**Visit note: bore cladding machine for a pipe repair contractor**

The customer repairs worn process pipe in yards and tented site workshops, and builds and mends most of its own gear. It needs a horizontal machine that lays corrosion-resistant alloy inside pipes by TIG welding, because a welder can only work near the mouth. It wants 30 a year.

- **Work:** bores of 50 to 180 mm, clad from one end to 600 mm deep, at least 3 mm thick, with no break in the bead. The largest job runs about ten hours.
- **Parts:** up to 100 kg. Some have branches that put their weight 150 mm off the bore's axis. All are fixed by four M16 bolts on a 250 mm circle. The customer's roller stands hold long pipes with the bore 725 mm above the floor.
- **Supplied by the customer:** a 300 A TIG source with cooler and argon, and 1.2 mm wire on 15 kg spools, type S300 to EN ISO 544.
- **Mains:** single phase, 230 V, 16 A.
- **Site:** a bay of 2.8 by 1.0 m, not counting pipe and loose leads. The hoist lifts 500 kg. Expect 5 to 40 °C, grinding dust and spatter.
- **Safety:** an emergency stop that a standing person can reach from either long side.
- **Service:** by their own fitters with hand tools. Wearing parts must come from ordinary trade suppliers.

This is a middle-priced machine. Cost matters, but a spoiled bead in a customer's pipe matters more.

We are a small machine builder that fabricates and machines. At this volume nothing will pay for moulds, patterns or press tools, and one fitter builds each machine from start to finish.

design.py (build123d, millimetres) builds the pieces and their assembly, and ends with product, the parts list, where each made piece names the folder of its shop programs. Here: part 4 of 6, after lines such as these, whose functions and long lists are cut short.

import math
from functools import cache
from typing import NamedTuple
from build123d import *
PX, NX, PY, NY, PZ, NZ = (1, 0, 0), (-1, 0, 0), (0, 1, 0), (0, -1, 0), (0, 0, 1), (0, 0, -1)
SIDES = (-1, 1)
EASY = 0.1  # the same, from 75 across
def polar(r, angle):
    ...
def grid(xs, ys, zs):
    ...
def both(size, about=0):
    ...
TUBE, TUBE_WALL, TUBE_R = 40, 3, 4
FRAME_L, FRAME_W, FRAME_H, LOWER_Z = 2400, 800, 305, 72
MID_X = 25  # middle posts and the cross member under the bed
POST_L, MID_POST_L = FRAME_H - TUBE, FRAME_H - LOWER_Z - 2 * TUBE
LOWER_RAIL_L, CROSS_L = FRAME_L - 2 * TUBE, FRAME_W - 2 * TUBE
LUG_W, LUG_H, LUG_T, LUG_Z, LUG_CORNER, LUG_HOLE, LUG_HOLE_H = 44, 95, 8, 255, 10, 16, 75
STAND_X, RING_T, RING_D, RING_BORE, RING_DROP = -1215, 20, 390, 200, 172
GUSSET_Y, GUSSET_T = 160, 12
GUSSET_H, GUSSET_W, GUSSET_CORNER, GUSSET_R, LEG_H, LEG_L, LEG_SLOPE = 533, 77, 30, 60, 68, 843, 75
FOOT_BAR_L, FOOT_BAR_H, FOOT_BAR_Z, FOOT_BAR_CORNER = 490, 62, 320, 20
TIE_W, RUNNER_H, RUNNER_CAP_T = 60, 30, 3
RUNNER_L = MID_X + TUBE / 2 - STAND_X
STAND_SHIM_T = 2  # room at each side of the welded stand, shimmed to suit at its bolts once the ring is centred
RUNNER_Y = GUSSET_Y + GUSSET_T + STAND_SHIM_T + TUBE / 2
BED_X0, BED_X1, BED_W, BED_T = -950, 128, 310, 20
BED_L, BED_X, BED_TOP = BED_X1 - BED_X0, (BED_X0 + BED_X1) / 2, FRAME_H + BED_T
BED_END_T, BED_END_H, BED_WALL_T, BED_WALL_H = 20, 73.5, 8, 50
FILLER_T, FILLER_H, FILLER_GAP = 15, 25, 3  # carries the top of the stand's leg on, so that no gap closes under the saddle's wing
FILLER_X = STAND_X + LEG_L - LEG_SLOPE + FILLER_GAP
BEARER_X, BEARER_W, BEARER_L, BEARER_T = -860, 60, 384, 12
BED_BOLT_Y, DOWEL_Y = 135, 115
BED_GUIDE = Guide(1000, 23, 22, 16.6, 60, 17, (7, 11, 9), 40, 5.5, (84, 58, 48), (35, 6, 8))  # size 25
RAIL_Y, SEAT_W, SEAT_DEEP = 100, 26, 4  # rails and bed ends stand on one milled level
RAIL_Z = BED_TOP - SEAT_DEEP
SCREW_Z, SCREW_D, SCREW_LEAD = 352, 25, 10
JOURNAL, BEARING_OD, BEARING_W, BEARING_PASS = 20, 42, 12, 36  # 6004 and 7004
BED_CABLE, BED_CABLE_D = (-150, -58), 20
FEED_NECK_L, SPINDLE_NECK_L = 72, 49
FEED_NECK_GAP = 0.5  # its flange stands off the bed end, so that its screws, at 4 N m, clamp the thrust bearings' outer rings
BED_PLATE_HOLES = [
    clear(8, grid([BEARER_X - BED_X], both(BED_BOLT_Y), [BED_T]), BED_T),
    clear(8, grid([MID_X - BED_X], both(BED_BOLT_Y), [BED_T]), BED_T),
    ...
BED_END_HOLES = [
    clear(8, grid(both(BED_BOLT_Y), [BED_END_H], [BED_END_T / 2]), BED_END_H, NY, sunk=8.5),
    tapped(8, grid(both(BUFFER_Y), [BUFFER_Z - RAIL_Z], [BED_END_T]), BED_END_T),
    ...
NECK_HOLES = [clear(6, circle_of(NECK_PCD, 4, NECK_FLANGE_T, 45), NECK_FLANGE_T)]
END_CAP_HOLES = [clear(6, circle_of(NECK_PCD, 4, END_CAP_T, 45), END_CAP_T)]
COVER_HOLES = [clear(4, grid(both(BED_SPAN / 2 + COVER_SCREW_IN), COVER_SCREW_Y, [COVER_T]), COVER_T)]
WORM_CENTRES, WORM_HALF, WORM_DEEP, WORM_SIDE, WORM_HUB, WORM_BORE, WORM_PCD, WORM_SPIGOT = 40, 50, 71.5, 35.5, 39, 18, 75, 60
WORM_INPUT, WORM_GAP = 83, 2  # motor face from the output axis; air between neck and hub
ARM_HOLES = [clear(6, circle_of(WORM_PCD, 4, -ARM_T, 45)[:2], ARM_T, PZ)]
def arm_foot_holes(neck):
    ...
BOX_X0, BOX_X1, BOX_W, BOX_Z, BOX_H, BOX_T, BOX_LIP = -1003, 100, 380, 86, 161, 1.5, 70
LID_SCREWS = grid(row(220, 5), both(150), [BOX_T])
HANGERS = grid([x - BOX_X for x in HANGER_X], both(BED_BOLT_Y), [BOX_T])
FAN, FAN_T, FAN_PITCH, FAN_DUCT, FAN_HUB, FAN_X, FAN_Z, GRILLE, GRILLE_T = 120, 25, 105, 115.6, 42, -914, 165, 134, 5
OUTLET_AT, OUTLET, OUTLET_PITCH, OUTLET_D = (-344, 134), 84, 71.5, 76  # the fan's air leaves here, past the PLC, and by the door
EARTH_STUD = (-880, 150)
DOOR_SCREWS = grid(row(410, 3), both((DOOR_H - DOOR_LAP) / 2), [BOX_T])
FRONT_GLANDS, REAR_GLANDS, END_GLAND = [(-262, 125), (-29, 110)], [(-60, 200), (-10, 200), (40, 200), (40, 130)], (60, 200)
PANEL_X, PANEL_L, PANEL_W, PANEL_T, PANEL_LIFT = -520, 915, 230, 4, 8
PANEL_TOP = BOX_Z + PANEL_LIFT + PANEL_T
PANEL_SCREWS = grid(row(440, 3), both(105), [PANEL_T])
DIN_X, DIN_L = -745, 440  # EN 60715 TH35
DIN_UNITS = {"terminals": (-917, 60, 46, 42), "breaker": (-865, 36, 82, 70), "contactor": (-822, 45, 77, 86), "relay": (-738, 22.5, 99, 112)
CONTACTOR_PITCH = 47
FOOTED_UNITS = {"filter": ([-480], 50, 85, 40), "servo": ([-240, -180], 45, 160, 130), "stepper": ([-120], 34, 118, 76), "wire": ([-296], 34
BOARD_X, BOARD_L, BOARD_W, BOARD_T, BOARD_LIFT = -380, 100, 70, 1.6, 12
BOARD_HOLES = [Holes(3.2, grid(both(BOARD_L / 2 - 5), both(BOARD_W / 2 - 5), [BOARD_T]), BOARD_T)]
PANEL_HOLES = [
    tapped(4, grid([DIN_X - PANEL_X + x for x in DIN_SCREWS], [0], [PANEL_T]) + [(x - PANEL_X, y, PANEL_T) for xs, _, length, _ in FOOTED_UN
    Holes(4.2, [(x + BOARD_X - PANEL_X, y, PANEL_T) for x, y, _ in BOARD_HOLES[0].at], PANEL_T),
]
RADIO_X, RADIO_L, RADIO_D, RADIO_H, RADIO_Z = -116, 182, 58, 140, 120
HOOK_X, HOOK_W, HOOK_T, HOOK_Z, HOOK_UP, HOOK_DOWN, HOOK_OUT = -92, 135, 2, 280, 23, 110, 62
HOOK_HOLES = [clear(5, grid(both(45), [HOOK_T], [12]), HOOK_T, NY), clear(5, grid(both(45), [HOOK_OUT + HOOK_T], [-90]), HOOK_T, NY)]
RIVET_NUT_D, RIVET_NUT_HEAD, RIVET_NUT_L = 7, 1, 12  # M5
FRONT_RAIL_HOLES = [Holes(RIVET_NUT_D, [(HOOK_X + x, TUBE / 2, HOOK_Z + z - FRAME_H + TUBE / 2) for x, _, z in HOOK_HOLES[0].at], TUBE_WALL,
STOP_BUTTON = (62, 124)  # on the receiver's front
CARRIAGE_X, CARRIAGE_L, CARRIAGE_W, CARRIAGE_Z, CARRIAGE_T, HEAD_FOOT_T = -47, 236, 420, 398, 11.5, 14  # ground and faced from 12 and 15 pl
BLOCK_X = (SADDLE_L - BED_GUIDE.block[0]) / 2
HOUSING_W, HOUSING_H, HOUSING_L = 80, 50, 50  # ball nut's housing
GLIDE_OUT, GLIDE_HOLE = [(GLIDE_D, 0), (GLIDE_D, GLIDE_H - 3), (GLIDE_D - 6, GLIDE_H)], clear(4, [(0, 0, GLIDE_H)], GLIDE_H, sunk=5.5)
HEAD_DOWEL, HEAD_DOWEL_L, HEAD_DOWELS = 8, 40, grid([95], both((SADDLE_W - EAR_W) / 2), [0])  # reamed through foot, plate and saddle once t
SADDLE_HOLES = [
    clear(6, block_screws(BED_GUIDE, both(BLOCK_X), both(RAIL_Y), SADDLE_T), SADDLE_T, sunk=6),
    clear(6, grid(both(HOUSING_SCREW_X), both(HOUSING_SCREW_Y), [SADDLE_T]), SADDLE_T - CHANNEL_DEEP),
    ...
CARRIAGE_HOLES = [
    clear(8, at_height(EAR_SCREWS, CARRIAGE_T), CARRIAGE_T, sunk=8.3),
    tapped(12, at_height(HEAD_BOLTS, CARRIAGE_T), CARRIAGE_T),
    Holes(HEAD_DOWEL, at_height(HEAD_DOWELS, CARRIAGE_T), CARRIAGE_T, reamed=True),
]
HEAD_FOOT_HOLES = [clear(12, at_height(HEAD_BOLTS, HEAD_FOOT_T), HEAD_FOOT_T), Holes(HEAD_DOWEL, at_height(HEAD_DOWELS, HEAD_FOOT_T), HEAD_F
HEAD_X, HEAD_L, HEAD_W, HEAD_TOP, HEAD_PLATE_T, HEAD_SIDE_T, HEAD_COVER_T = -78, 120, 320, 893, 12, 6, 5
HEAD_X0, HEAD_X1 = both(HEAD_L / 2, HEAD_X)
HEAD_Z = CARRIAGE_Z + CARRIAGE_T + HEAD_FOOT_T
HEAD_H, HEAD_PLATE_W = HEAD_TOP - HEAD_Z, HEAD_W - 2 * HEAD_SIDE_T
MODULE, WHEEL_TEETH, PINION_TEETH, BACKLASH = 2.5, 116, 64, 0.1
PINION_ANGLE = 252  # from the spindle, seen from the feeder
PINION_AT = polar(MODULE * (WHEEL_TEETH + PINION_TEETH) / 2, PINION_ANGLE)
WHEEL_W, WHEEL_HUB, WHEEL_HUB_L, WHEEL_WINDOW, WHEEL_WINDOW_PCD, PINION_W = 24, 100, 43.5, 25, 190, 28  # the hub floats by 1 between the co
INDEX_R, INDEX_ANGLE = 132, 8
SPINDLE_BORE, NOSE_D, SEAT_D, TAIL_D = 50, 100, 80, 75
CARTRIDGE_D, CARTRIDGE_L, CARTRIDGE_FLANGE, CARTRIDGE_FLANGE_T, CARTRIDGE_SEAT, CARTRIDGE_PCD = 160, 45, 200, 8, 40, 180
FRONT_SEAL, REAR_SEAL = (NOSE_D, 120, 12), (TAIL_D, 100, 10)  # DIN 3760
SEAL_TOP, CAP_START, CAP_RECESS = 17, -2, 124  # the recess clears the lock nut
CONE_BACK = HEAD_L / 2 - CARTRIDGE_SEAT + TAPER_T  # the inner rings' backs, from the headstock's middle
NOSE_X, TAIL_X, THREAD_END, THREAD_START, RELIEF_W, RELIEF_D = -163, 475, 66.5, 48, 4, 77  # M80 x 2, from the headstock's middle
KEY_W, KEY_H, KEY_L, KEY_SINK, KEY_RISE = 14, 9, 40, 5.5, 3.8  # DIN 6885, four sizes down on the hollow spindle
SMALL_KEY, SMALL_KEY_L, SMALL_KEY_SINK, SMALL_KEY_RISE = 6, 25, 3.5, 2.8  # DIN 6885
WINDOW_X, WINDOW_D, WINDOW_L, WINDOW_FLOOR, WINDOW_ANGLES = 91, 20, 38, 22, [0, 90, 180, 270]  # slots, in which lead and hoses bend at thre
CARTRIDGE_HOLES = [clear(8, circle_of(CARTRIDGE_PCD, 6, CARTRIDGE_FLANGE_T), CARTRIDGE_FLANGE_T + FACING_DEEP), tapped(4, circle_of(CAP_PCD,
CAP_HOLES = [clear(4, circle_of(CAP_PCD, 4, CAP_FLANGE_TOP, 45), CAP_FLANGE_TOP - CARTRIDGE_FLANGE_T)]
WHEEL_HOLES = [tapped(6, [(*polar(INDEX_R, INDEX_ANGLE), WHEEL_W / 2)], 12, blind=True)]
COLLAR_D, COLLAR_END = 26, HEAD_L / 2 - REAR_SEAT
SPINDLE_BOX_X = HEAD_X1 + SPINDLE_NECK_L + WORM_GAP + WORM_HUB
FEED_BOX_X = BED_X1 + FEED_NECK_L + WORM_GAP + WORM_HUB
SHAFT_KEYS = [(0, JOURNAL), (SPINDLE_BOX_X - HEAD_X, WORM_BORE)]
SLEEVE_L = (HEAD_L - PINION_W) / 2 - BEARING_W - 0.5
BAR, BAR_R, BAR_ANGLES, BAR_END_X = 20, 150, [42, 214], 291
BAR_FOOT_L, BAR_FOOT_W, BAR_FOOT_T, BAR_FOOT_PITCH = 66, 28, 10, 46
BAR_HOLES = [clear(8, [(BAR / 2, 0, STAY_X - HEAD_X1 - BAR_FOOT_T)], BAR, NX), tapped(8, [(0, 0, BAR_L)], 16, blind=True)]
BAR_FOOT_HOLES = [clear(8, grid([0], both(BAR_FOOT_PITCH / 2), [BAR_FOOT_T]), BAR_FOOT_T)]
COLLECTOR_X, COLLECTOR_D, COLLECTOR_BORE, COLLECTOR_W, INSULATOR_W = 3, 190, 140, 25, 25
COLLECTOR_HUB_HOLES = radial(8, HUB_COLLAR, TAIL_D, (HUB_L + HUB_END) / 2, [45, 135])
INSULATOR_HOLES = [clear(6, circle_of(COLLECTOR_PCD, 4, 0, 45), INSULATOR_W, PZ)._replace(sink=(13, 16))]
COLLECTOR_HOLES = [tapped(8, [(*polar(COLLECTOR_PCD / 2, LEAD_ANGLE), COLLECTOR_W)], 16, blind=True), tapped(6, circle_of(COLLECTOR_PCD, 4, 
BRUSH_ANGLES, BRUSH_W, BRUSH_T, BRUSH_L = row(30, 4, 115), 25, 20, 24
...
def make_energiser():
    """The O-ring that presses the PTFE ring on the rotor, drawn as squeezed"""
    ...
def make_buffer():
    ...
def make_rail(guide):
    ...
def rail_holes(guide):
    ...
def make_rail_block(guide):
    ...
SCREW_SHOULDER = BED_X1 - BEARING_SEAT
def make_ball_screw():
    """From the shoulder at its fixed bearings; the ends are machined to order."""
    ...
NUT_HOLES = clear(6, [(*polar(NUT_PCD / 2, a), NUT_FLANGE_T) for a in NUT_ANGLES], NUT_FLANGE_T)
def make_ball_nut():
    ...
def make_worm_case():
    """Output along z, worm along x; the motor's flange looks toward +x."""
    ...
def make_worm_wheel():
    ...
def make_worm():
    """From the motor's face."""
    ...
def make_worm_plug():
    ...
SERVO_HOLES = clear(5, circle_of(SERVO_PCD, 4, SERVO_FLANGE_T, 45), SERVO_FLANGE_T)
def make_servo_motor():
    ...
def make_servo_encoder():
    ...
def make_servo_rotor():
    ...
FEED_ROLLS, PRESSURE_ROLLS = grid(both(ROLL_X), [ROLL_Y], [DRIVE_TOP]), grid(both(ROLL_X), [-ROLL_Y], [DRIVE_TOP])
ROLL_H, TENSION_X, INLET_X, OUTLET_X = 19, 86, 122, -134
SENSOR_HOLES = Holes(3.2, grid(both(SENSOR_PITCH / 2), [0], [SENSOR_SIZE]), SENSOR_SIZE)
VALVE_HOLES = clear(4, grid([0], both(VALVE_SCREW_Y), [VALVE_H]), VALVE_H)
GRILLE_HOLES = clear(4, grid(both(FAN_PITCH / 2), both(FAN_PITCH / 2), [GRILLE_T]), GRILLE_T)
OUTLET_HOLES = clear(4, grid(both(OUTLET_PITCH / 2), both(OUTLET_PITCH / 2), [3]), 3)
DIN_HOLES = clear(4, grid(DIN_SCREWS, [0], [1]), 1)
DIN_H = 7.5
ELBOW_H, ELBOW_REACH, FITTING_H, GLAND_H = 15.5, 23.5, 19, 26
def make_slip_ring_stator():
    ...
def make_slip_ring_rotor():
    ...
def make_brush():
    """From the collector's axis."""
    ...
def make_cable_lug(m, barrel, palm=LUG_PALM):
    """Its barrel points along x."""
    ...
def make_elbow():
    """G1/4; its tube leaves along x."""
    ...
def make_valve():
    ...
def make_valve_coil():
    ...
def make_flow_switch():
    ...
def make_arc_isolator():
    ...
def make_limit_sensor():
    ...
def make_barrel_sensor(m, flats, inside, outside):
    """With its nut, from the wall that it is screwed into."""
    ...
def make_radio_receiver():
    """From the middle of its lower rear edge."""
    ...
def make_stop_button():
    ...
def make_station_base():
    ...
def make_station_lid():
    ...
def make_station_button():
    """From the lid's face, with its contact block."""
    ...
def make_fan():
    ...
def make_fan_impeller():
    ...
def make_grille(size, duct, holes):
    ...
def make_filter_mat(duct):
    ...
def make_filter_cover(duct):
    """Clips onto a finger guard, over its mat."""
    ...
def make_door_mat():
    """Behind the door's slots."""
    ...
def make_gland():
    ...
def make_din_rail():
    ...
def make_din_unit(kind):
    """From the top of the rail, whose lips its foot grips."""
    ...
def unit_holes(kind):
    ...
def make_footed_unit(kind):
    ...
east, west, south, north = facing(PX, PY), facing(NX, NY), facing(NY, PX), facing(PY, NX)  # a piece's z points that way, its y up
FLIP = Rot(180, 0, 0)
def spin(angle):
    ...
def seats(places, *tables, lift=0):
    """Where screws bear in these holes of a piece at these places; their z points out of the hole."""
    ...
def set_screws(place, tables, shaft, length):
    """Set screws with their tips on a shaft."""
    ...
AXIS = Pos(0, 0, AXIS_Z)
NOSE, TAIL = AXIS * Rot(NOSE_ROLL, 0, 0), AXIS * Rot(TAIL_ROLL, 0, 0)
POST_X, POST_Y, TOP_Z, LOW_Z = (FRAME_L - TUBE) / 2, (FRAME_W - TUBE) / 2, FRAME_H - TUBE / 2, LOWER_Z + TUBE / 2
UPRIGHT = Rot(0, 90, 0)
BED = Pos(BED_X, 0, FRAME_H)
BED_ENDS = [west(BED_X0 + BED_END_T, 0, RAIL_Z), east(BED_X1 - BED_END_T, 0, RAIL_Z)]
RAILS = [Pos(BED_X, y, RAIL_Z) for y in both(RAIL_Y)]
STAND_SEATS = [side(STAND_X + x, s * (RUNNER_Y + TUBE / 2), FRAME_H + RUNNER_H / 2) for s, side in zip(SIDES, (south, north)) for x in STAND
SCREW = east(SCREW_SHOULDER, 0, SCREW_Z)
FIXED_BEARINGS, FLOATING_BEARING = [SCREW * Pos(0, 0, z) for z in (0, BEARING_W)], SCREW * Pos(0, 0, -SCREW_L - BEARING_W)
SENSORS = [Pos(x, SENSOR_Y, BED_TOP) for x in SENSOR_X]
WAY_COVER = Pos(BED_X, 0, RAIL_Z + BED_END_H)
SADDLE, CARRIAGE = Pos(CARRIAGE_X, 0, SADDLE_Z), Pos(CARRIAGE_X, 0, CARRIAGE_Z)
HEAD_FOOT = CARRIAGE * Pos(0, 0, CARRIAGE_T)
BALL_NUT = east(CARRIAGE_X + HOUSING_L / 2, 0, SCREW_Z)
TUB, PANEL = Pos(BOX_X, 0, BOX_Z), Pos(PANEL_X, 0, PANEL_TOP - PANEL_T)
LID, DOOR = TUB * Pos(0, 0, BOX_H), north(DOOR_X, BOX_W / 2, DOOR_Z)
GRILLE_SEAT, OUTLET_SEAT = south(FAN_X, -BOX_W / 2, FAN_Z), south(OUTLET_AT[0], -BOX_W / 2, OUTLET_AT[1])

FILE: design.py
FAN_SEAT = GRILLE_SEAT * Pos(0, 0, -BOX_T - FAN_T)
GLANDS = [*[south(x, -BOX_W / 2, z) for x, z in FRONT_GLANDS], *[north(x, BOX_W / 2, z) for x, z in REAR_GLANDS], east(BOX_X1 + BOX_T, *END_GLAND)]
BOARD = Pos(BOARD_X, 0, PANEL_TOP - PANEL_T + BOARD_LIFT)
FRONT_RAIL, HOOK = Pos(0, -POST_Y, TOP_Z), Pos(HOOK_X, RIVET_NUT_HEAD - CROSS_L / 2, HOOK_Z)
RADIO = Pos(RADIO_X, HOOK_OUT + RIVET_NUT_HEAD - CROSS_L / 2, RADIO_Z)
BED_SLEEVES = [Pos(MID_X, y, POST_L) for y in both(BED_BOLT_Y)]
CHAIN_SHELF, FAR_SIDE = Pos(MID_X + TUBE / 2, CHAIN_Y, CHAIN_START[1] - LINK_H / 2 - CHAIN_SHELF_T), north(HEAD_X, HEAD_PLATE_W / 2, HEAD_Z)
EARTHS = [Pos(*EARTH_STUD, BOX_Z + BOX_T) * spin(180), BED * Pos(BED_PLATE_HOLES[-1].at[0]) * spin(180),  # box, bed, frame and headstock, on bare metal
          CHAIN_SHELF * Pos(CHAIN_SHELF_HOLES[-1].at[0]) * FLIP * spin(-90), FAR_SIDE * Pos(REAR_SIDE_HOLES[-1].at[0]) * spin(180)]
HEAD = AXIS * east(HEAD_X)
BONDS = [CHAIN_SHELF * Pos(CHAIN_SHELF_HOLES[-2].at[0]) * FLIP * spin(-90), FAR_SIDE * Pos(REAR_SIDE_HOLES[-2].at[0]) * spin(180)]
NEAR_SIDE = south(HEAD_X, -HEAD_PLATE_W / 2, HEAD_Z)
STOP_STATIONS = [side * Pos(0, STATION_Z - HEAD_Z, HEAD_SIDE_T) for side in (NEAR_SIDE, FAR_SIDE)]
HEAD_FACES = [AXIS * west(HEAD_X0), AXIS * east(HEAD_X1)]
HEAD_COVER = Pos(HEAD_X, 0, HEAD_TOP)
PINION = AXIS * east(HEAD_X, *PINION_AT) * spin(meshing(0, WHEEL_TEETH, PINION_ANGLE, PINION_TEETH))
PINION_BEARINGS = [PINION * Pos(0, 0, z) for z in (-HEAD_L / 2, COLLAR_END)]
BEARING_CAPS = [west(BED_X0, 0, SCREW_Z), AXIS * west(HEAD_X0, *PINION_AT)]
NECKS = [east(BED_X1 + FEED_NECK_GAP, 0, SCREW_Z), AXIS * east(HEAD_X1, *PINION_AT)]
WORM_BOXES = [east(FEED_BOX_X, 0, SCREW_Z) * spin(-90), AXIS * east(SPINDLE_BOX_X, *PINION_AT)]
ARMS = [place * Pos(0, 0, -WORM_SIDE) for place in WORM_BOXES]
SERVOS = [place * east(WORM_INPUT, -WORM_CENTRES) for place in WORM_BOXES]
TERMINAL = HEAD_COVER * Pos(*TERMINAL_AT, HEAD_COVER_T)
BUS = TERMINAL * Pos(BUS_X, 0, TERMINAL_T)
COLLECTOR = AXIS * east(COLLECTOR_X)
COLLECTOR_RING = COLLECTOR * Pos(0, 0, INSULATOR_W)
BRUSHES = [AXIS * east(BRUSH_X) * spin(a) * east(0) for a in BRUSH_ANGLES]
HOLDERS = [place * Pos(0, 0, HOLDER_R) for place in BRUSHES]
YOKE = AXIS * east(YOKE_X)
UNION, SLIP_RING, TAIL_HUB = AXIS * east(UNION_X), AXIS * east(SLIP_X), AXIS * east(TAIL_HUB_X)
UNION_BEARINGS = [UNION * Pos(0, 0, z) for z in (0, UNION_L - UNION_BEARING[2])]
UNION_ELBOWS = [UNION * spin(a) * east(UNION_D / 2 - SPOT, 0, z) for a, z in zip(PORT_ANGLES, CHANNELS)]
ROTOR_ELBOWS = [UNION * spin(a) * Pos(DUCT_R, 0, ROTOR_START) * FLIP * spin(-60) for a in DUCT_ANGLES]
BAR_FEET = [AXIS * east(HEAD_X1) * spin(a) * Pos(BAR_R, 0, 0) for a in BAR_ANGLES]
BARS = [place * Pos(0, 0, BAR_FOOT_T) for place in BAR_FEET]
TABS = [AXIS * east(SLIP_X - TAB_T) * spin(a) for a in BAR_ANGLES]
TAIL_PLATE, GUIDE_RING = TAIL * east(TAIL_PLATE_X), TAIL * east(TAIL_SHELF_X)
CARRIER = TAIL * Pos(CARRIER_X0, 0, CARRIER_TOP - CARRIER_T)
TAIL_SHELF = TAIL * Pos(TAIL_SHELF_X, 0, CARRIER_TOP - CARRIER_T - TAIL_SHELF_T)
VALVES = [TAIL * Pos(x, 0, CARRIER_TOP) for x in VALVE_X]
SOLENOIDS, FLOW_SWITCH = VALVES[::2], VALVES[1]
TRAY = TAIL * Pos(TRAY_X, 0, CARRIER_TOP)
DRIVE = TRAY * Pos(*DRIVE_AT, DECK_TOP)
FEED_PHASES = [meshing(0, FEED_TEETH, math.degrees(math.atan2(y - FEED_PINION_Y, x)), FEED_TEETH) for x, y, _ in FEED_ROLLS]
ROLLS = [DRIVE * Pos(at) * spin(a) for at, a in zip(FEED_ROLLS + PRESSURE_ROLLS, FEED_PHASES + [meshing(a, FEED_TEETH, -90, FEED_TEETH) for a in FEED_PHASES])]
ROLL_NAMES = ["Front feed roll", "Rear feed roll", "Front pressure roll", "Rear pressure roll"]
ROLL_BODIES = [name.lower() for name in ROLL_NAMES]
TENSIONERS = [DRIVE * south(x, 0, WIRE_H + 9) for x in both(TENSION_X)]
SPOOL = TRAY * south(SPOOL_AT[0], UPRIGHT_Y, SPOOL_AT[1])
SLIDE = NOSE * Pos(SLIDE_X, 0, SLIDE_Z)
SLIDE_RAILS = [SLIDE * Pos(x, SLIDE_RAIL_Y, SLIDE_FLOOR) * spin(90) for x in both(SLIDE_RAIL_X)]
KNOB_END, MOTOR_END = SLIDE * south(0, SLIDE_Y0), SLIDE * north(0, SLIDE_Y1)
STEPPER = MOTOR_END * Pos(0, LEAD_Z, SLIDE_END_T)
LEAD_BEARING, KNOB_RETAINER, KNOB = (KNOB_END * Pos(0, LEAD_Z, SLIDE_END_T + z) for z in (-KNOB_BEARING[2], 0, RETAINER_T + 1))
LEAD_NUT = SLIDE * north(0, SLIDER_L / 2 - LEAD_NUT_SINK, LEAD_Z)
TABLE, CLAMP = SLIDE * Pos(0, 0, SLIDER_TOP), NOSE * Pos(CLAMP_X, 0, 0)
HOOD = CLAMP * Pos(CLAMP_L / 2, 0, 0)
LANCE_MANIFOLD = NOSE * east(MANIFOLD_X)
LANCE_PORTS = seats(LANCE_MANIFOLD, MANIFOLD_HOLES[0])
GAS_LENS = NOSE * north(TIP_X + TUNGSTEN_Z, TORCH_FLAT)
CLIPS, GRIP = [NOSE * east(x) * spin(WIRE_ANGLE) for x in CLIP_X], NOSE * east(GRIP_X) * spin(WIRE_ANGLE)
WIRE_GUIDE, WIRE_OUTLET = NOSE * Pos(TIP_X, 0, 0), DRIVE * west(0, 0, WIRE_H)
POWER_LUGS = [*[BUS * Pos(at) for at in BUS_HOLES[1].at], COLLECTOR_RING * Pos(COLLECTOR_HOLES[0].at[0]), LANCE_MANIFOLD * Plane(MANIFOLD_HOLES[1].at[0], x_dir=PX, z_dir=PY).location]
POWER_LUG_BODIES = ["carriage", "carriage", "spindle", "torch"]
BRUSH_CAPS = [place * Pos(0, 0, HOLDER_H) for place in HOLDERS]
BRUSH_LUGS = [place * Pos(BRUSH_CAP_HOLES[0].at[0]) * spin(90) for place in BRUSH_CAPS]
LINKS = [Pos(x, CHAIN_Y, z) * Rot(0, -heading, 0) for x, z, heading in CHAIN]
LINK_BODIES = ["frame" if k < CHAIN_HINGES[0] else f"chain link {max(h for h in CHAIN_HINGES if h <= k)}" for k in range(len(CHAIN) - 1)] + ["carriage"]
TOW = Pos(TOW_X0, HEAD_W / 2, TOW_Z)
BUNDLE_PLUG, MAINS_PLUG = north(-1245, 90, 30), west(-250, 470, 18)

FITTED = {}  # piece: the body and the place of each copy


def fit(piece, body, shape, *places):
    """Copies of a piece at these places, on one body or on a body each."""
    FITTED.setdefault(piece, []).extend(zip([body] * len(places) if isinstance(body, str) else body, places))
    return [place * shape for place in places]


SCREWS = {}  # piece: its standard and size


def screws(piece, body, m, length, *places, standard="ISO4762"):
    SCREWS[piece] = f"{standard} M{m}x{length}"
    return fit(piece, body, {"ISO4762": make_cap_screw, "ISO7380": make_button_screw, "ISO4026": make_set_screw}[standard](m, length), *places)


def on_din(kind, k=0):
    return Pos(DIN_UNITS[kind][0] + k * CONTACTOR_PITCH, 0, PANEL_TOP + DIN_H)


def on_panel(kind):
    return [Pos(x, 0, PANEL_TOP) for x in FOOTED_UNITS[kind][0]]


# ================================================================ words of the product
def copies(piece, *numbers):
    return [f"{piece}-{k}" for k in numbers or range(1, len(FITTED[piece]) + 1)]


def named(*names):
    """Copies by their own names, groups, or all the copies of a piece."""
    return [copy for name in names for copy in (copies(name) if name in FITTED else [name])]


def point(place, *at):
    return [round(c, 3) for c in (place * Pos(*(at or (0, 0, 0)))).position]


def way_of(place, way=PZ):
    return [round(c, 6) for c in (place * Pos(way)).position - place.position]

def made(material, finish, *names):
    return {name: {"folder": name.lower().replace(" ", "_"), "material": material, "finish": finish} for name in names}


def standard(size, *names):
    return {name: {"bought": size} for name in names}


def unit(what, *parts):
    """The pieces of one bought unit, each as name, material, finish, grams and threads."""
    return {name: {"bought": what, "material": material, "finish": finish, "grams": grams, **({"threads": threads} if threads else {})}
            for name, material, finish, grams, *threads in parts}


def thread(d, pitch, z0, z1, male=True):
    return {"male": male, "d": d, "pitch": pitch, "from": [0, 0, z0], "to": [0, 0, z1]}


def taps(table):
    return [{"male": False, "d": holes.d, "pitch": holes.pitch, "from": list(mouth), "to": list(Vector(mouth) + Vector(holes.way) * holes.thread)}
            for holes in table for mouth in holes.at]


def joined(how, first, *others):
    return [[a, b, how] for a in named(first) for b in named(*others)]


def paired(how, first, second):
    return [[a, b, how] for a, b in zip(named(*first), named(*second))]


def hinge(name, on, place, **more):
    return {"name": name, "type": "hinge", "on": on, "moves": name, "at": point(place), "axis": way_of(place), **more}


def couple(follows, drive, ratio, *between, **more):
    return {"follows": follows, "drive": drive, "ratio": ratio, "between": list(between), **more}


def start(*names):
    return [{"put": named(*names)}]


def put(way, travel, *names):
    return [{"put": named(*names), "from": list(way), "travel": travel}]


def lead(path, *names):
    """Copies that come in by several moves, each a way and a length, from their places outward."""
    return [{"put": named(*names), "path": [[c * length for c in way] for way, length in path]}]


def in_turn(way, travel, *names):
    return [step for name in names for step in put(way, travel, name)]


def insert(piece, *numbers, travel=None, way=PZ):
    """Copies that go in along their own axes, a step for each direction."""
    steps = {}
    for k in numbers or range(1, len(FITTED[piece]) + 1):
        steps.setdefault(tuple(way_of(FITTED[piece][k - 1][1], way)), []).append(f"{piece}-{k}")
    return [step for heading, names in steps.items() for step in put(heading, travel or int(SCREWS[piece].split("x")[1]) + 2, *names)]


def group(name, *steps):
    return [{"group": name, "steps": sum(steps, [])}]


def carriage_at(travel):
    """The drag chain's bend rolls on by one link for two links' travel; the pins at its ends take up the rest."""
    whole, part = divmod(-travel / 2 / LINK, 1)
    rolled = [0 if k < CHAIN_HINGES[0] else turn for k, turn in enumerate(CHAIN_TURNS[:-1])] + [0] * len(CHAIN_TURNS)
    return {"travel": travel} | {f"chain link {k}": round((1 - part) * rolled[k + int(whole)] + part * rolled[k + int(whole) + 1] - rolled[k], 2) for k in CHAIN_HINGES[1:-2]}


def on(body, place, *points):
    """Stations of a cable, given from a place on a body."""
    return [(body, Vector(point(place, *at))) for at in points]


def cable(d, finish, *runs):
    stations = sum(runs, [])
    chords = [(b - a).normalized() * max((b - a).length, 100) ** 3 for (_, a), (_, b) in zip(stations, stations[1:])]  # long runs stay straight
    ways = [(a + b).normalized() for a, b in zip(chords[:1] + chords, chords + chords[-1:])]
    return {"d": d, "finish": finish, "through": [[body, list(at), [round(c, 3) for c in way]] for (body, at), way in zip(stations, ways)]}


def fixed(*points):
    return on("frame", Pos(), *points)


def riding(*points):
    return on("carriage", Pos(), *points)


def turning(*points):
    """Stations on the spindle, as x, radius and angle."""
    return on("spindle", AXIS, *[(x, *polar(r, angle)) for x, r, angle in points])


def through_bore(r, angle):
    return turning(*[(x, r, angle) for x in (TAIL_SHELF_X + GUIDE_RING_T + 2, TAIL_X - 20, NOSE_X + 40, NOSE_X - 5)])


def terminal(kind, side, k=0, along=0):
    """From a unit's terminal to the wiring lane at the back of the box (side 1), where 230 V runs, or to that at its front."""
    if kind in DIN_UNITS:
        _, _, length, height = DIN_UNITS[kind]
        return on("frame", on_din(kind, k) * Pos(along, side * (length / 2 - 7), 0.7 * height), (0, 0, 0), (0, 0, 6), (0, side * 26, 26))
    if kind == "board":
        return on("frame", BOARD * Pos(along, side * (BOARD_W / 2 - 7), BOARD_T), (0, 0, 0), (0, side * 4, 10), (0, side * 40, 40))
    _, _, length, height = FOOTED_UNITS[kind]
    return on("frame", on_panel(kind)[k] * Pos(along, side * length * 5 / 12, height - 5), (0, 0, 0), (0, side * 22, 0))


def wire(d, finish, first, second):
    """From terminal to terminal along their lane."""
    (_, a), (_, b) = first[-1], second[-1]
    step = math.copysign(min(35, abs(b.X - a.X) / 2), b.X - a.X)
    lane = [(x, math.copysign(LANE_Y, a.Y), LANE_Z) for x in dict.fromkeys((round(a.X + step, 1), round(b.X - step, 1)))]
    return cable(d, finish, first, fixed(*lane), second[::-1])


def through_gland(k, aside=0):
    return on("frame", GLANDS[k], *[(aside, 0, z) for z in (GLAND_H + 8, GLAND_H - 2, -8, -18)])


def through_chain(aside, gland, in_gland=0):
    """From the tow bracket through the drag chain, over the cross member and into the box."""
    links = [station for body, link in zip(LINK_BODIES[::-1], LINKS[::-1]) for station in on(body, link, (LINK / 2, aside, 0))]
    x, z = REAR_GLANDS[gland]
    down = fixed((50, CHAIN_Y + aside + 2, 312), (25, CHAIN_Y + aside + 2, 318), (-8, CHAIN_Y + aside + 8, 308), (min(x, -25), 275, z + 62), (x + (x > 0) * -12, 268, z + 12))
    return on("carriage", LINKS[-1], (LINK + 14, aside, 0)) + links + down + through_gland(len(FRONT_GLANDS) + gland, in_gland)


LANE_Y, LANE_Z = 132, 190
RUBBER, HOSE, CLEAR_HOSE, MAINS, SIGNAL, RED = "black rubber", "#2f9be0 plastic", "#cfd3da plastic", "#7a4a22 plastic", "grey plastic", "#a3202a plastic"
EARTH = "#6aa32a plastic"
POLES = [(0, RED), (3, "black plastic")]
BLUE, GREY, BLACK, CREAM = "#123c9c paint", "#d4d5d9 paint", "#1b1b1d paint", "#d9cfae plastic"
STEEL, ALLOY, DARK, NYLON = "steel", "aluminium", "black plastic", "PA6-GF30"


if __name__ == "__main__":
    DRIVE_BEARING = (JOURNAL, BEARING_OD, BEARING_W)
    BOTH_DRIVES, BOTH_MOTORS = ["frame", "carriage"], ["feed motor", "spindle motor"]
    assembly = Compound(children=[
        *fit("Front top rail", "frame", make_front_top_rail(), FRONT_RAIL),  # Front top rail
        *fit("Rear top rail", "frame", make_rear_top_rail(), Pos(0, POST_Y, TOP_Z) * spin(180)),  # Rear top rail
        *fit("Top end", "frame", make_top_end(), *[Pos(s * POST_X, 0, TOP_Z) * spin(s * 90) for s in SIDES]),  # Top end
        *fit("Corner post", "frame", make_corner_post(), *[Pos(at) * UPRIGHT for at in grid(both(POST_X), both(POST_Y), [POST_L / 2])]),  # Corner post
        *fit("Middle post", "frame", make_middle_post(), *[Pos(MID_X, y, (TOP_Z + LOW_Z) / 2) * UPRIGHT for y in both(POST_Y)]),  # Middle post
        *fit("Lower rail", "frame", make_lower_rail(), *[Pos(0, y, LOW_Z) for y in both(POST_Y)]),  # Lower rail
        *fit("Lower end", "frame", make_lower_end(), *[Pos(x, 0, LOW_Z) * spin(90) for x in both(POST_X)]),  # Lower end
        *fit("Cross member", "frame", make_cross_member(), Pos(MID_X, 0, TOP_Z) * spin(90)),  # Cross member
        *fit("Lifting lug", "frame", make_lifting_lug(), *[side(x, s * FRAME_W / 2, LUG_Z) for x in both(POST_X) for s, side in zip(SIDES, (south, north))]),  # Lifting lug
        *fit("Runner", "frame", make_runner(), *[Pos(STAND_X + RUNNER_L / 2, y, FRAME_H + RUNNER_H / 2) for y in both(RUNNER_Y)]),  # Runner
        *fit("Runner cap", "frame", make_runner_cap(), *[east(STAND_X + RUNNER_L, y, FRAME_H + RUNNER_H / 2) for y in both(RUNNER_Y)]),  # Runner cap
        *fit("Bed bearer", "frame", make_bed_bearer(), Pos(BEARER_X, 0, FRAME_H - BEARER_T)),  # Bed bearer
        *fit("Chain shelf", "frame", make_chain_shelf(), CHAIN_SHELF),  # Chain shelf
        *fit("Ring plate", "frame", make_ring_plate(), AXIS * east(STAND_X)),  # Ring plate
        *fit("Stand gusset", "frame", make_stand_gusset(), *[south(STAND_X, y, FRAME_H) for y in (-GUSSET_Y, GUSSET_Y + GUSSET_T)]),  # Stand gusset
        *fit("Stand foot bar", "frame", make_stand_foot_bar(), west(STAND_X, 0, FOOT_BAR_Z)),  # Stand foot bar
        *fit("Stand tie", "frame", make_stand_tie(), Pos(STAND_X + TIE_W / 2, 0, FRAME_H + RUNNER_H / 2) * spin(90)),  # Stand tie
        *fit("Crush sleeve", "frame", make_crush_sleeve(), *[place * FLIP for place in STAND_SEATS], *BED_SLEEVES),  # Crush sleeve
        *fit("Stand shim", "frame", make_ring(10.1, 16, STAND_SHIM_T), *[place * FLIP * Pos(0, 0, TUBE) for place in STAND_SEATS]),  # Stand shim
        *fit("Stand washer", "frame", make_ring(10.5, 20, 2), *STAND_SEATS),  # Stand washer
        *screws("Stand bolt", "frame", 10, 55, *[place * Pos(0, 0, 2) for place in STAND_SEATS]),  # Stand bolt
        *fit("Bed plate", "frame", make_bed_plate(), BED),  # Bed plate
        *fit("Bed wall", "frame", make_bed_wall(), *[Pos(BED_X, y, BED_TOP + BED_WALL_H / 2) for y in both((BED_W - BED_WALL_T) / 2)]),  # Bed wall
        *fit("Bed filler", "frame", make_bed_filler(), *[south(FILLER_X, y, FRAME_H + LEG_H) for y in (-BED_W / 2, BED_W / 2 + FILLER_T)]),  # Bed filler
        *screws("Bearer screw", "frame", 8, 30, *seats(BED, BED_PLATE_HOLES[0])),  # Bearer screw
        *screws("Bed bolt", "frame", 8, 75, *seats(BED, BED_PLATE_HOLES[1])),  # Bed bolt
        *fit("Bed washer", "frame", make_ring(8.4, 16, 1.6), *[place * FLIP for place in BED_SLEEVES]),  # Bed washer
        *fit("Bed nut", "frame", make_nut(8, 13, 6.8, 2.4), *[place * FLIP * Pos(0, 0, 1.6) for place in BED_SLEEVES]),  # Bed nut
        *fit("Bed end", "frame", make_bed_end(), *BED_ENDS),  # Bed end
        *fit("Bed dowel", "frame", make_dowel(6, 16), *seats(BED, BED_PLATE_HOLES[3], lift=-9)),  # Bed dowel
        *screws("Bed end screw", "frame", 8, 80, *seats(BED_ENDS, BED_END_HOLES[0])),  # Bed end screw
        *fit("Buffer", "frame", make_buffer(), *[end * Pos(x, y, 0) * FLIP for end in BED_ENDS for x, y, _ in BED_END_HOLES[1].at]),  # Buffer
        *fit("Guide rail", "frame", make_rail(BED_GUIDE), *RAILS),  # Guide rail
        *screws("Rail screw", "frame", 6, 25, *seats(RAILS, rail_holes(BED_GUIDE))),  # Rail screw
        *fit("Guide block", "carriage", make_rail_block(BED_GUIDE), *[Pos(x, y, RAIL_Z) for y in both(RAIL_Y) for x in both(BLOCK_X, CARRIAGE_X)]),  # Guide block
        *fit("Limit sensor", "frame", make_limit_sensor(), *SENSORS),  # Limit sensor
        *screws("Sensor screw", "frame", 3, 25, *seats(SENSORS, SENSOR_HOLES)),  # Sensor screw
        *fit("Ball screw", "ball screw", make_ball_screw(), SCREW),  # Ball screw
        *fit("Ball nut", "carriage", make_ball_nut(), BALL_NUT),  # Ball nut
        *fit("Nut housing", "carriage", make_nut_housing(), BALL_NUT * Pos(0, 0, -HOUSING_L)),  # Nut housing
        *screws("Ball nut screw", "carriage", 6, 20, *seats(BALL_NUT, NUT_HOLES)),  # Ball nut screw
        *fit("Thrust bearing outer ring", "frame", make_outer_ring(*DRIVE_BEARING), *FIXED_BEARINGS),  # Thrust bearing outer ring
        *fit("Thrust bearing inner ring", "ball screw", make_inner_ring(*DRIVE_BEARING), *FIXED_BEARINGS),  # Thrust bearing inner ring
        *fit("Screw lock nut", "ball screw", make_lock_nut(JOURNAL, 32, 9, 4), SCREW * Pos(0, 0, 2 * BEARING_W)),  # Screw lock nut
        *fit("Ball bearing outer ring", ["frame", "carriage", "carriage"], make_outer_ring(*DRIVE_BEARING), FLOATING_BEARING, *PINION_BEARINGS),  # Ball bearing outer ring
        *fit("Ball bearing inner ring", ["ball screw", "pinion", "pinion"], make_inner_ring(*DRIVE_BEARING), FLOATING_BEARING, *PINION_BEARINGS),  # Ball bearing inner ring
        *fit("Circlip", "ball screw", make_circlip(), FLOATING_BEARING * FLIP),  # Circlip
        *fit("Bearing cap", BOTH_DRIVES, make_bearing_cap(), *BEARING_CAPS),  # Bearing cap
        *screws("Bearing cap screw", ["frame"] * 4 + ["carriage"] * 4, 6, 16, *seats(BEARING_CAPS, *END_CAP_HOLES)),  # Bearing cap screw
        *fit("Feed neck", "frame", make_feed_neck(), NECKS[0]),  # Feed neck
        *fit("Spindle neck", "carriage", make_spindle_neck(), NECKS[1]),  # Spindle neck
        *screws("Neck screw", ["frame"] * 4 + ["carriage"] * 4, 6, 20, *seats(NECKS, *NECK_HOLES)),  # Neck screw
        *fit("Feed gearbox", "frame", make_worm_case(), WORM_BOXES[0]),  # Feed gearbox
        *fit("Feed gearbox plug", "frame", make_worm_plug(), WORM_BOXES[0] * east(-WORM_HALF, -WORM_CENTRES)),  # Feed gearbox plug
        *fit("Feed worm wheel", "ball screw", make_worm_wheel(), east(FEED_BOX_X, 0, SCREW_Z)),  # Feed worm wheel
        *fit("Feed worm", "feed motor", make_worm(), SERVOS[0]),  # Feed worm
        *fit("Spindle gearbox", "carriage", make_worm_case(), WORM_BOXES[1]),  # Spindle gearbox
        *fit("Spindle gearbox plug", "carriage", make_worm_plug(), WORM_BOXES[1] * east(-WORM_HALF, -WORM_CENTRES)),  # Spindle gearbox plug
        *fit("Spindle worm wheel", "pinion", make_worm_wheel(), PINION * Pos(0, 0, SPINDLE_BOX_X - HEAD_X)),  # Spindle worm wheel
        *fit("Spindle worm", "spindle motor", make_worm(), SERVOS[1]),  # Spindle worm
        *fit("Servo motor", BOTH_DRIVES, make_servo_motor(), *SERVOS),  # Servo motor
        *fit("Servo encoder", BOTH_DRIVES, make_servo_encoder(), *SERVOS),  # Servo encoder
        *fit("Servo rotor", BOTH_MOTORS, make_servo_rotor(), *SERVOS),  # Servo rotor
        *screws("Servo screw", ["frame"] * 4 + ["carriage"] * 4, 5, 16, *seats(SERVOS, SERVO_HOLES)),  # Servo screw
        *fit("Feed torque arm", "frame", make_feed_torque_arm(), ARMS[0]),  # Feed torque arm
        *fit("Spindle torque arm", "carriage", make_spindle_torque_arm(), ARMS[1]),  # Spindle torque arm
        *screws("Gearbox screw", ["frame"] * 2 + ["carriage"] * 2, 6, 12, *seats(ARMS, *ARM_HOLES)),  # Gearbox screw
        *screws("Torque arm screw", ["frame"] * 2 + ["carriage"] * 2, 6, 12, *seats(ARMS[0], *arm_foot_holes(FEED_NECK_L)), *seats(ARMS[1], *arm_foot_holes(SPINDLE_NECK_L))),  # Torque arm screw
        *fit("Drive key", ["ball screw", "pinion", "pinion"], make_key(SMALL_KEY, SMALL_KEY, SMALL_KEY_L),
             *[shaft * east(d / 2 - SMALL_KEY_SINK, 0, z) * spin(90) for shaft, (z, d) in zip((SCREW, PINION, PINION), [(FEED_BOX_X - SCREW_SHOULDER, WORM_BORE), *SHAFT_KEYS])]),  # Drive key
        *fit("Saddle", "carriage", make_saddle(), SADDLE),  # Saddle
        *screws("Block screw", "carriage", 6, 25, *seats(SADDLE, SADDLE_HOLES[0])),  # Block screw
        *screws("Nut housing screw", "carriage", 6, 16, *seats(SADDLE, SADDLE_HOLES[1]), standard="ISO7380"),  # Nut housing screw
        *fit("Cover glide", "carriage", make_cover_glide(), *seats(SADDLE, SADDLE_HOLES[3])),  # Cover glide
        *screws("Glide screw", "carriage", 4, 10, *seats(seats(SADDLE, SADDLE_HOLES[3]), GLIDE_HOLE)),  # Glide screw
        *fit("Way cover", "frame", make_way_cover(), WAY_COVER),  # Way cover
        *screws("Way cover screw", "frame", 4, 8, *seats(WAY_COVER, *COVER_HOLES), standard="ISO7380"),  # Way cover screw
        *fit("Carriage plate", "carriage", make_carriage_plate(), CARRIAGE),  # Carriage plate
        *screws("Carriage screw", "carriage", 8, 20, *seats(CARRIAGE, CARRIAGE_HOLES[0])),  # Carriage screw
        *fit("Box tub", "frame", make_box_tub(), TUB),  # Box tub
        *fit("Box left end", "frame", make_box_left_end(), west(BOX_X0, 0, BOX_Z)),  # Box left end
        *fit("Box right end", "frame", make_box_right_end(), east(BOX_X1, 0, BOX_Z)),  # Box right end
        *fit("Box lid", "frame", make_box_lid(), LID),  # Box lid
        *fit("Box door", "frame", make_box_door(), DOOR),  # Box door
        *fit("Lid screw", "frame", make_tapping_screw(), *[LID * Pos(at) for at in LID_SCREWS]),  # Lid screw
        *fit("Door screw", "frame", make_tapping_screw(), *[DOOR * Pos(at) for at in DOOR_SCREWS]),  # Door screw
        *fit("Box hanger", "frame", make_box_hanger(), *[LID * Pos(at) for at in HANGERS]),  # Box hanger
        *fit("Hanger nut", "frame", make_clinch_nut(6, 8.7, 11, 4), *[LID * Pos(x, y, -BOX_T) * FLIP for x, y, _ in HANGERS]),  # Hanger nut
        *screws("Hanger bolt", "frame", 6, 90, *seats(BED, BED_PLATE_HOLES[2])),  # Hanger bolt
        *fit("Fan", "frame", make_fan(), FAN_SEAT),  # Fan
        *fit("Fan impeller", "fan", make_fan_impeller(), FAN_SEAT),  # Fan impeller
        *fit("Fan grille", "frame", make_grille(GRILLE, FAN_DUCT, GRILLE_HOLES), GRILLE_SEAT),  # Fan grille
        *screws("Fan screw", "frame", 4, 16, *seats(GRILLE_SEAT, GRILLE_HOLES), standard="ISO7380"),  # Fan screw
        *fit("Fan nut", "frame", make_nut(4, 7, 3.2, 1.8), *[FAN_SEAT * Pos(x, y, FAN_T - 4) * FLIP for x, y, _ in GRILLE_HOLES.at]),  # Fan nut
        *fit("Outlet grille", "frame", make_grille(OUTLET, OUTLET_D, OUTLET_HOLES), OUTLET_SEAT),  # Outlet grille
        *fit("Outlet screw", "frame", make_tapping_screw(), *seats(OUTLET_SEAT, OUTLET_HOLES)),  # Outlet screw
        *fit("Fan filter mat", "frame", make_filter_mat(FAN_DUCT), GRILLE_SEAT * Pos(0, 0, GRILLE_T)),  # Fan filter mat
        *fit("Fan filter cover", "frame", make_filter_cover(FAN_DUCT), GRILLE_SEAT * Pos(0, 0, GRILLE_T)),  # Fan filter cover
        *fit("Outlet filter mat", "frame", make_filter_mat(OUTLET_D), OUTLET_SEAT * Pos(0, 0, OUTLET_HOLES.depth)),  # Outlet filter mat
        *fit("Outlet filter cover", "frame", make_filter_cover(OUTLET_D), OUTLET_SEAT * Pos(0, 0, OUTLET_HOLES.depth)),  # Outlet filter cover
        *fit("Door filter mat", "frame", make_door_mat(), DOOR),  # Door filter mat
        *fit("Cable gland", "frame", make_gland(), *GLANDS),  # Cable gland
        *fit("Gland nut", "frame", make_nut(20, 26, 6), *[place * Pos(0, 0, -BOX_T) * FLIP for place in GLANDS]),  # Gland nut
        *fit("Lid grommet", "frame", make_grommet(BED_CABLE_D, 15, BOX_T, 25, 2), Pos(*BED_CABLE, BOX_Z + BOX_H + BOX_T)),  # Lid grommet
        *fit("Earth stud", "frame", make_stud(), Pos(*EARTH_STUD, BOX_Z)),  # Earth stud
        *fit("Earth lug", ["frame"] * 3 + ["carriage"], make_cable_lug(5, 4, EARTH_PALM), *EARTHS),  # Earth lug
        *fit("Earth nut", "frame", make_nut(5, 8, 4.7, 1.5), EARTHS[0] * Pos(0, 0, EARTH_PALM)),  # Earth nut
        *screws("Earth screw", ["frame"] * 2 + ["carriage"], 5, 6, *[place * Pos(0, 0, EARTH_PALM) for place in EARTHS[1:]], standard="ISO7380"),  # Earth screw
        *fit("Plate standoff", "frame", make_ring(5, 7.1, PANEL_LIFT), *[Pos(PANEL_X + x, y, BOX_Z) for x, y, _ in PANEL_SCREWS]),  # Plate standoff
        *fit("Mounting plate", "frame", make_mounting_plate(), PANEL),  # Mounting plate
        *screws("Mounting plate screw", "frame", 5, 10, *[PANEL * Pos(at) for at in PANEL_SCREWS]),  # Mounting plate screw
        *fit("DIN rail", "frame", make_din_rail(), Pos(DIN_X, 0, PANEL_TOP)),  # DIN rail
        *fit("Terminal strip", "frame", make_din_unit("terminals"), on_din("terminals")),  # Terminal strip
        *fit("Circuit breaker", "frame", make_din_unit("breaker"), on_din("breaker")),  # Circuit breaker
        *fit("Contactor", "frame", make_din_unit("contactor"), on_din("contactor"), on_din("contactor", 1)),  # Contactor
        *fit("Safety relay", "frame", make_din_unit("relay"), on_din("relay")),  # Safety relay
        *fit("Power supply", "frame", make_din_unit("supply"), on_din("supply")),  # Power supply
        *fit("PLC", "frame", make_din_unit("plc"), on_din("plc")),  # PLC
        *fit("Mains filter", "frame", make_footed_unit("filter"), *on_panel("filter")),  # Mains filter
        *fit("Servo drive", "frame", make_footed_unit("servo"), *on_panel("servo")),  # Servo drive
        *fit("Stepper drive", "frame", make_footed_unit("stepper"), *on_panel("stepper")),  # Stepper drive
        *fit("Wire speed controller", "frame", make_footed_unit("wire"), *on_panel("wire")),  # Wire speed controller
        *screws("Unit screw", "frame", 4, 8, *seats(Pos(DIN_X, 0, PANEL_TOP), DIN_HOLES), *[s for kind in FOOTED_UNITS for s in seats(on_panel(kind), unit_holes(kind))], standard="ISO7380"),  # Unit screw
        *fit("Board standoff", "frame", make_ring(3, 4.2, BOARD_LIFT), *[PANEL * Pos(x, y, 0) for x, y, _ in PANEL_HOLES[1].at]),  # Board standoff
        *fit("Feeder board", "frame", make_feeder_board(), BOARD),  # Feeder board
        *screws("Board screw", "frame", 3, 10, *seats(BOARD, *BOARD_HOLES)),  # Board screw
        *fit("Receiver bracket", "frame", make_receiver_bracket(), HOOK),  # Receiver bracket
        *fit("Rivet nut", "frame", make_rivet_nut(), *seats(FRONT_RAIL, *FRONT_RAIL_HOLES)),  # Rivet nut
        *screws("Receiver bracket screw", "frame", 5, 16, *seats(HOOK, HOOK_HOLES[0])),  # Receiver bracket screw
        *screws("Receiver screw", "frame", 5, 10, *seats(HOOK, HOOK_HOLES[1])),  # Receiver screw
        *fit("Radio receiver", "frame", make_radio_receiver(), RADIO),  # Radio receiver
        *fit("Emergency stop", "frame", make_stop_button(), RADIO * south(STOP_BUTTON[0], -RADIO_D, STOP_BUTTON[1])),  # Emergency stop
        *fit("Headstock foot", "carriage", make_headstock_foot(), HEAD_FOOT),  # Headstock foot
        *fit("Headstock washer", "carriage", make_ring(13, 24, 2.5), *seats(HEAD_FOOT, HEAD_FOOT_HOLES[0])),  # Headstock washer
        *screws("Headstock bolt", "carriage", 12, 30, *seats(HEAD_FOOT, HEAD_FOOT_HOLES[0], lift=2.5)),  # Headstock bolt
        *fit("Headstock dowel", "carriage", make_dowel(HEAD_DOWEL, HEAD_DOWEL_L), *seats(HEAD_FOOT, HEAD_FOOT_HOLES[1], lift=-HEAD_DOWEL_L)),  # Headstock dowel
        *fit("Headstock front plate", "carriage", make_headstock_front_plate(), AXIS * west(HEAD_X0 + HEAD_PLATE_T)),  # Headstock front plate
        *fit("Headstock rear plate", "carriage", make_headstock_rear_plate(), AXIS * east(HEAD_X1 - HEAD_PLATE_T)),  # Headstock rear plate
        *fit("Headstock near side", "carriage", make_headstock_near_side(), NEAR_SIDE),  # Headstock near side
        *fit("Headstock far side", "carriage", make_headstock_far_side(), FAR_SIDE),  # Headstock far side
        *fit("Headstock cover", "carriage", make_headstock_cover(), HEAD_COVER),  # Headstock cover
        *screws("Headstock cover screw", "carriage", 5, 12, *seats(HEAD_COVER, HEAD_COVER_HOLES[0]), standard="ISO7380"),  # Headstock cover screw
        *fit("Stop station base", "carriage", make_station_base(), *STOP_STATIONS),  # Stop station base
        *fit("Stop station lid", "carriage", make_station_lid(), *STOP_STATIONS),  # Stop station lid
        *fit("Stop station button", "carriage", make_station_button(), *[place * Pos(0, 0, STATION_H) for place in STOP_STATIONS]),  # Stop station button
        *screws("Stop station screw", "carriage", 4, 8, *seats(STOP_STATIONS, STATION_HOLES)),  # Stop station screw
        *fit("Bond lug", BOTH_DRIVES, make_cable_lug(8, 14), *BONDS),  # Bond lug
        *screws("Bond screw", BOTH_DRIVES, 8, 10, *[place * Pos(0, 0, LUG_PALM) for place in BONDS], standard="ISO7380"),  # Bond screw
        *fit("Bearing cartridge", "carriage", make_bearing_cartridge(), *HEAD_FACES),  # Bearing cartridge
        *screws("Cartridge screw", "carriage", 8, 20, *seats(HEAD_FACES, CARTRIDGE_HOLES[0])),  # Cartridge screw
        *fit("Spindle bearing cup", "carriage", make_taper_cup(), *[face * Pos(0, 0, -CARTRIDGE_SEAT) for face in HEAD_FACES]),  # Spindle bearing cup
        *fit("Spindle bearing cone", "spindle", make_taper_cone(), *[face * Pos(0, 0, -CARTRIDGE_SEAT) for face in HEAD_FACES]),  # Spindle bearing cone
        *fit("Front seal cap", "carriage", make_front_seal_cap(), HEAD_FACES[0]),  # Front seal cap
        *fit("Rear seal cap", "carriage", make_rear_seal_cap(), HEAD_FACES[1]),  # Rear seal cap
        *screws("Seal cap screw", "carriage", 4, 10, *seats(HEAD_FACES, *CAP_HOLES)),  # Seal cap screw

        *fit("Front seal", "carriage", make_shaft_seal(*FRONT_SEAL), HEAD_FACES[0] * Pos(0, 0, SEAL_TOP) * FLIP),  # Front seal
        *fit("Rear seal", "carriage", make_shaft_seal(*REAR_SEAL), HEAD_FACES[1] * Pos(0, 0, SEAL_TOP) * FLIP),  # Rear seal
        *fit("Spindle", "spindle", make_spindle(), HEAD),  # Spindle
        *fit("Spindle lock nut", "spindle", make_face_lock_nut(SEAT_D, 105, 18), HEAD * Pos(0, 0, CONE_BACK)),  # Spindle lock nut
        *fit("Spindle key", "spindle", make_key(KEY_W, KEY_H, KEY_L), HEAD * east(SEAT_D / 2 - KEY_SINK) * spin(90)),  # Spindle key
        *fit("Spindle wheel", "spindle", make_spindle_wheel(), HEAD),  # Spindle wheel
        *screws("Index screw", "spindle", 6, 10, *seats(HEAD, *WHEEL_HOLES)),  # Index screw
        *fit("Index sensor", "carriage", make_barrel_sensor(12, 17, 40, 22), HEAD_FACES[1] * Pos(polar(INDEX_R, INDEX_ANGLE))),  # Index sensor
        *fit("Pinion", "pinion", make_pinion(), PINION),  # Pinion
        *fit("Pinion shaft", "pinion", make_pinion_shaft(), PINION),  # Pinion shaft
        *fit("Pinion sleeve", "pinion", make_pinion_sleeve(), PINION * Pos(0, 0, -PINION_W / 2 - SLEEVE_L)),  # Pinion sleeve
        *fit("Collector hub", "spindle", make_collector_hub(), COLLECTOR),  # Collector hub
        *fit("Collector insulator", "spindle", make_collector_insulator(), COLLECTOR),  # Collector insulator
        *fit("Collector ring", "spindle", make_collector_ring(), COLLECTOR_RING),  # Collector ring
        *fit("Collector washer", "spindle", make_ring(6.4, 12, 1.6), *seats(COLLECTOR, *INSULATOR_HOLES)),  # Collector washer
        *screws("Collector screw", "spindle", 6, 20, *seats(COLLECTOR, *INSULATOR_HOLES, lift=1.6)),  # Collector screw
        *screws("Hub set screw", "spindle", 8, 16, *[s for place, holes in ((COLLECTOR, COLLECTOR_HUB_HOLES), (UNION, ROTOR_SET_SCREWS))
                                                     for s in set_screws(place, holes, TAIL_D - EASY, 16)], standard="ISO4026"),  # Hub set screw
        *fit("Brush pillar", "carriage", make_brush_pillar(), *[HEAD_FACES[1] * Pos(polar(PILLAR_R, a)) for a in PILLAR_ANGLES]),  # Brush pillar
        *fit("Brush yoke", "carriage", make_brush_yoke(), YOKE),  # Brush yoke
        *fit("Yoke washer", "carriage", make_ring(8.4, 16, 1.6), *seats(YOKE, YOKE_HOLES[0])),  # Yoke washer
        *screws("Yoke screw", "carriage", 8, 55, *seats(YOKE, YOKE_HOLES[0], lift=1.6)),  # Yoke screw
        *fit("Brush holder", "carriage", make_brush_holder(), *HOLDERS),  # Brush holder
        *screws("Holder screw", "carriage", 5, 45, *seats(HOLDERS, HOLDER_HOLES[0])),  # Holder screw
        *fit("Holder nut", "carriage", make_nut(5, 8, 4.7, 1.5), *[YOKE * Pos(x, y, 0) * FLIP for x, y, _ in YOKE_HOLES[1].at]),  # Holder nut
        *fit("Brush", "carriage", make_brush(), *BRUSHES),  # Brush
        *fit("Brush spring", "carriage", make_brush_spring(), *[place * Pos(0, 0, COLLECTOR_D / 2 + BRUSH_L) for place in BRUSHES]),  # Brush spring
        *fit("Brush cap", "carriage", make_brush_cap(), *BRUSH_CAPS),  # Brush cap
        *screws("Brush cap screw", "carriage", 5, 10, *[place * Pos(BRUSH_CAP_HOLES[0].at[1]) for place in BRUSH_CAPS]),  # Brush cap screw
        *fit("Brush lug", "carriage", make_cable_lug(5, 8), *BRUSH_LUGS),  # Brush lug
        *screws("Brush lug screw", "carriage", 5, 14, *[place * Pos(0, 0, LUG_PALM) for place in BRUSH_LUGS]),  # Brush lug screw
        *fit("Terminal base", "carriage", make_terminal_base(), TERMINAL),  # Terminal base
        *screws("Terminal base screw", "carriage", 5, 16, *seats(TERMINAL, TERMINAL_HOLES[0])),  # Terminal base screw
        *fit("Bus bar", "carriage", make_bus_bar(), BUS),  # Bus bar
        *screws("Bus bar screw", "carriage", 5, 20, *seats(BUS, BUS_HOLES[0])),  # Bus bar screw
        *fit("Power lug", POWER_LUG_BODIES, make_cable_lug(8, 16), *POWER_LUGS),  # Power lug
        *screws("Power lug screw", POWER_LUG_BODIES, 8, 12, *[place * Pos(0, 0, LUG_PALM) for place in POWER_LUGS]),  # Power lug screw
        *fit("Union rotor", "spindle", make_union_rotor(), UNION),  # Union rotor
        *fit("Union housing", "carriage", make_union_housing(), UNION),  # Union housing
        *fit("Union bearing outer ring", "carriage", make_outer_ring(*UNION_BEARING), *UNION_BEARINGS),  # Union bearing outer ring
        *fit("Union bearing inner ring", "spindle", make_inner_ring(*UNION_BEARING), *UNION_BEARINGS),  # Union bearing inner ring
        *fit("Union seal", "carriage", make_rotary_seal(), *[UNION * Pos(0, 0, z) for z in UNION_SEALS]),  # Union seal
        *fit("Union seal energiser", "carriage", make_energiser(), *[UNION * Pos(0, 0, z) for z in UNION_SEALS]),  # Union seal energiser
        *fit("Union cover", "carriage", make_union_cover(), UNION * Pos(0, 0, UNION_L)),  # Union cover
        *screws("Union cover screw", "carriage", 6, 20, *seats(UNION * Pos(0, 0, UNION_L), *UNION_COVER_HOLES)),  # Union cover screw
        *fit("Hose elbow", ["carriage"] * 3 + ["spindle"] * 3, make_elbow(), *UNION_ELBOWS, *ROTOR_ELBOWS),  # Hose elbow
        *fit("Torque bar foot", "carriage", make_torque_bar_foot(), *BAR_FEET),  # Torque bar foot
        *fit("Torque bar", "carriage", make_torque_bar(), *BARS),  # Torque bar
        *screws("Bar foot screw", "carriage", 8, 20, *seats(BAR_FEET, *BAR_FOOT_HOLES)),  # Bar foot screw
        *fit("Union stay", "carriage", make_union_stay(), *seats(UNION, *UNION_STAYS)),  # Union stay
        *screws("Stay screw", "carriage", 8, 60, *seats(BARS, BAR_HOLES[0])),  # Stay screw
        *fit("Slip ring stator", "carriage", make_slip_ring_stator(), SLIP_RING),  # Slip ring stator
        *fit("Slip ring rotor", "spindle", make_slip_ring_rotor(), SLIP_RING),  # Slip ring rotor
        *fit("Torque tab", "carriage", make_torque_tab(), *TABS),  # Torque tab
        *screws("Tab screw", "carriage", 6, 16, *seats(TABS, TAB_HOLES[0])),  # Tab screw
        *fit("Tab bush", "carriage", make_grommet(TAB_BUSH, 8.2, TAB_T / 2, 22, TAB_BUSH_FLANGE, False), *seats(TABS, TAB_HOLES[1]), *[place * FLIP for place in seats(TABS, TAB_HOLES[1], lift=-TAB_T)]),  # Tab bush
        *fit("Tab washer", "carriage", make_ring(8.4, 24, 2), *seats(TABS, TAB_HOLES[1], lift=TAB_BUSH_FLANGE)),  # Tab washer
        *screws("Bar end screw", "carriage", 8, 25, *seats(TABS, TAB_HOLES[1], lift=TAB_BUSH_FLANGE + 2)),  # Bar end screw
        *fit("Tail hub", "spindle", make_tail_hub(), TAIL_HUB),  # Tail hub
        *screws("Tail hub screw", "spindle", 5, 14, *seats(TAIL_HUB, TAIL_HUB_HOLES[0])),  # Tail hub screw
        *screws("Spindle end screw", "spindle", 5, 20, *seats(TAIL_HUB, *TAIL_HUB_END_HOLES)),  # Spindle end screw
        *fit("Sleeve grommet", "spindle", make_grommet(WINDOW_D, 16, TAIL_PLATE_T, 24, 2, False), *seats(TAIL_PLATE, TAIL_PLATE_HOLES[3])),  # Sleeve grommet
        *fit("Tail plate", "spindle", make_tail_plate(), TAIL_PLATE),  # Tail plate
        *screws("Tail plate screw", "spindle", 8, 25, *seats(TAIL_PLATE, TAIL_PLATE_HOLES[0])),  # Tail plate screw
        *fit("Tail shelf", "spindle", make_tail_shelf(), TAIL_SHELF),  # Tail shelf
        *fit("Tail rib", "spindle", make_tail_rib(), *[TAIL_SHELF * south(0, y + RIB_T / 2) for y in both(RIB_Y)]),  # Tail rib
        *fit("Hose guide ring", "spindle", make_hose_guide_ring(), GUIDE_RING),  # Hose guide ring
        *screws("Guide ring screw", "spindle", 4, 12, *seats(GUIDE_RING, *GUIDE_RING_HOLES)),  # Guide ring screw
        *fit("Arc voltage isolator", "spindle", make_arc_isolator(), TAIL_PLATE),  # Arc voltage isolator
        *screws("Isolator screw", "spindle", 5, 20, *seats(TAIL_PLATE, TAIL_PLATE_HOLES[1])),  # Isolator screw
        *fit("Feeder carrier", "spindle", make_feeder_carrier(), CARRIER),  # Feeder carrier
        *screws("Carrier screw", "spindle", 8, 16, *seats(CARRIER, CARRIER_HOLES[0])),  # Carrier screw
        *fit("Valve", "spindle", make_valve(), *SOLENOIDS),  # Valve
        *fit("Valve coil", "spindle", make_valve_coil(), *SOLENOIDS),  # Valve coil
        *fit("Flow switch", "spindle", make_flow_switch(), FLOW_SWITCH),  # Flow switch
        *screws("Valve screw", "spindle", 4, 30, *seats(VALVES, VALVE_HOLES)),  # Valve screw
        *fit("Feeder tray", "spindle", make_feeder_tray(), TRAY),  # Feeder tray
        *screws("Tray screw", "spindle", 6, 16, *seats(TRAY, TRAY_HOLES[0], UPRIGHT_HOLES[0])),  # Tray screw
        *fit("Feeder deck", "spindle", make_feeder_deck(), TRAY),  # Feeder deck
        *fit("Spool upright", "spindle", make_spool_upright(), TRAY),  # Spool upright
        *fit("Upright web", "spindle", make_upright_web(), *[TRAY * Pos(x, UPRIGHT_Y, TRAY_T + UPRIGHT_T) * Rot(0, lean, 0) * west(0) for x, lean in WEBS]),  # Upright web
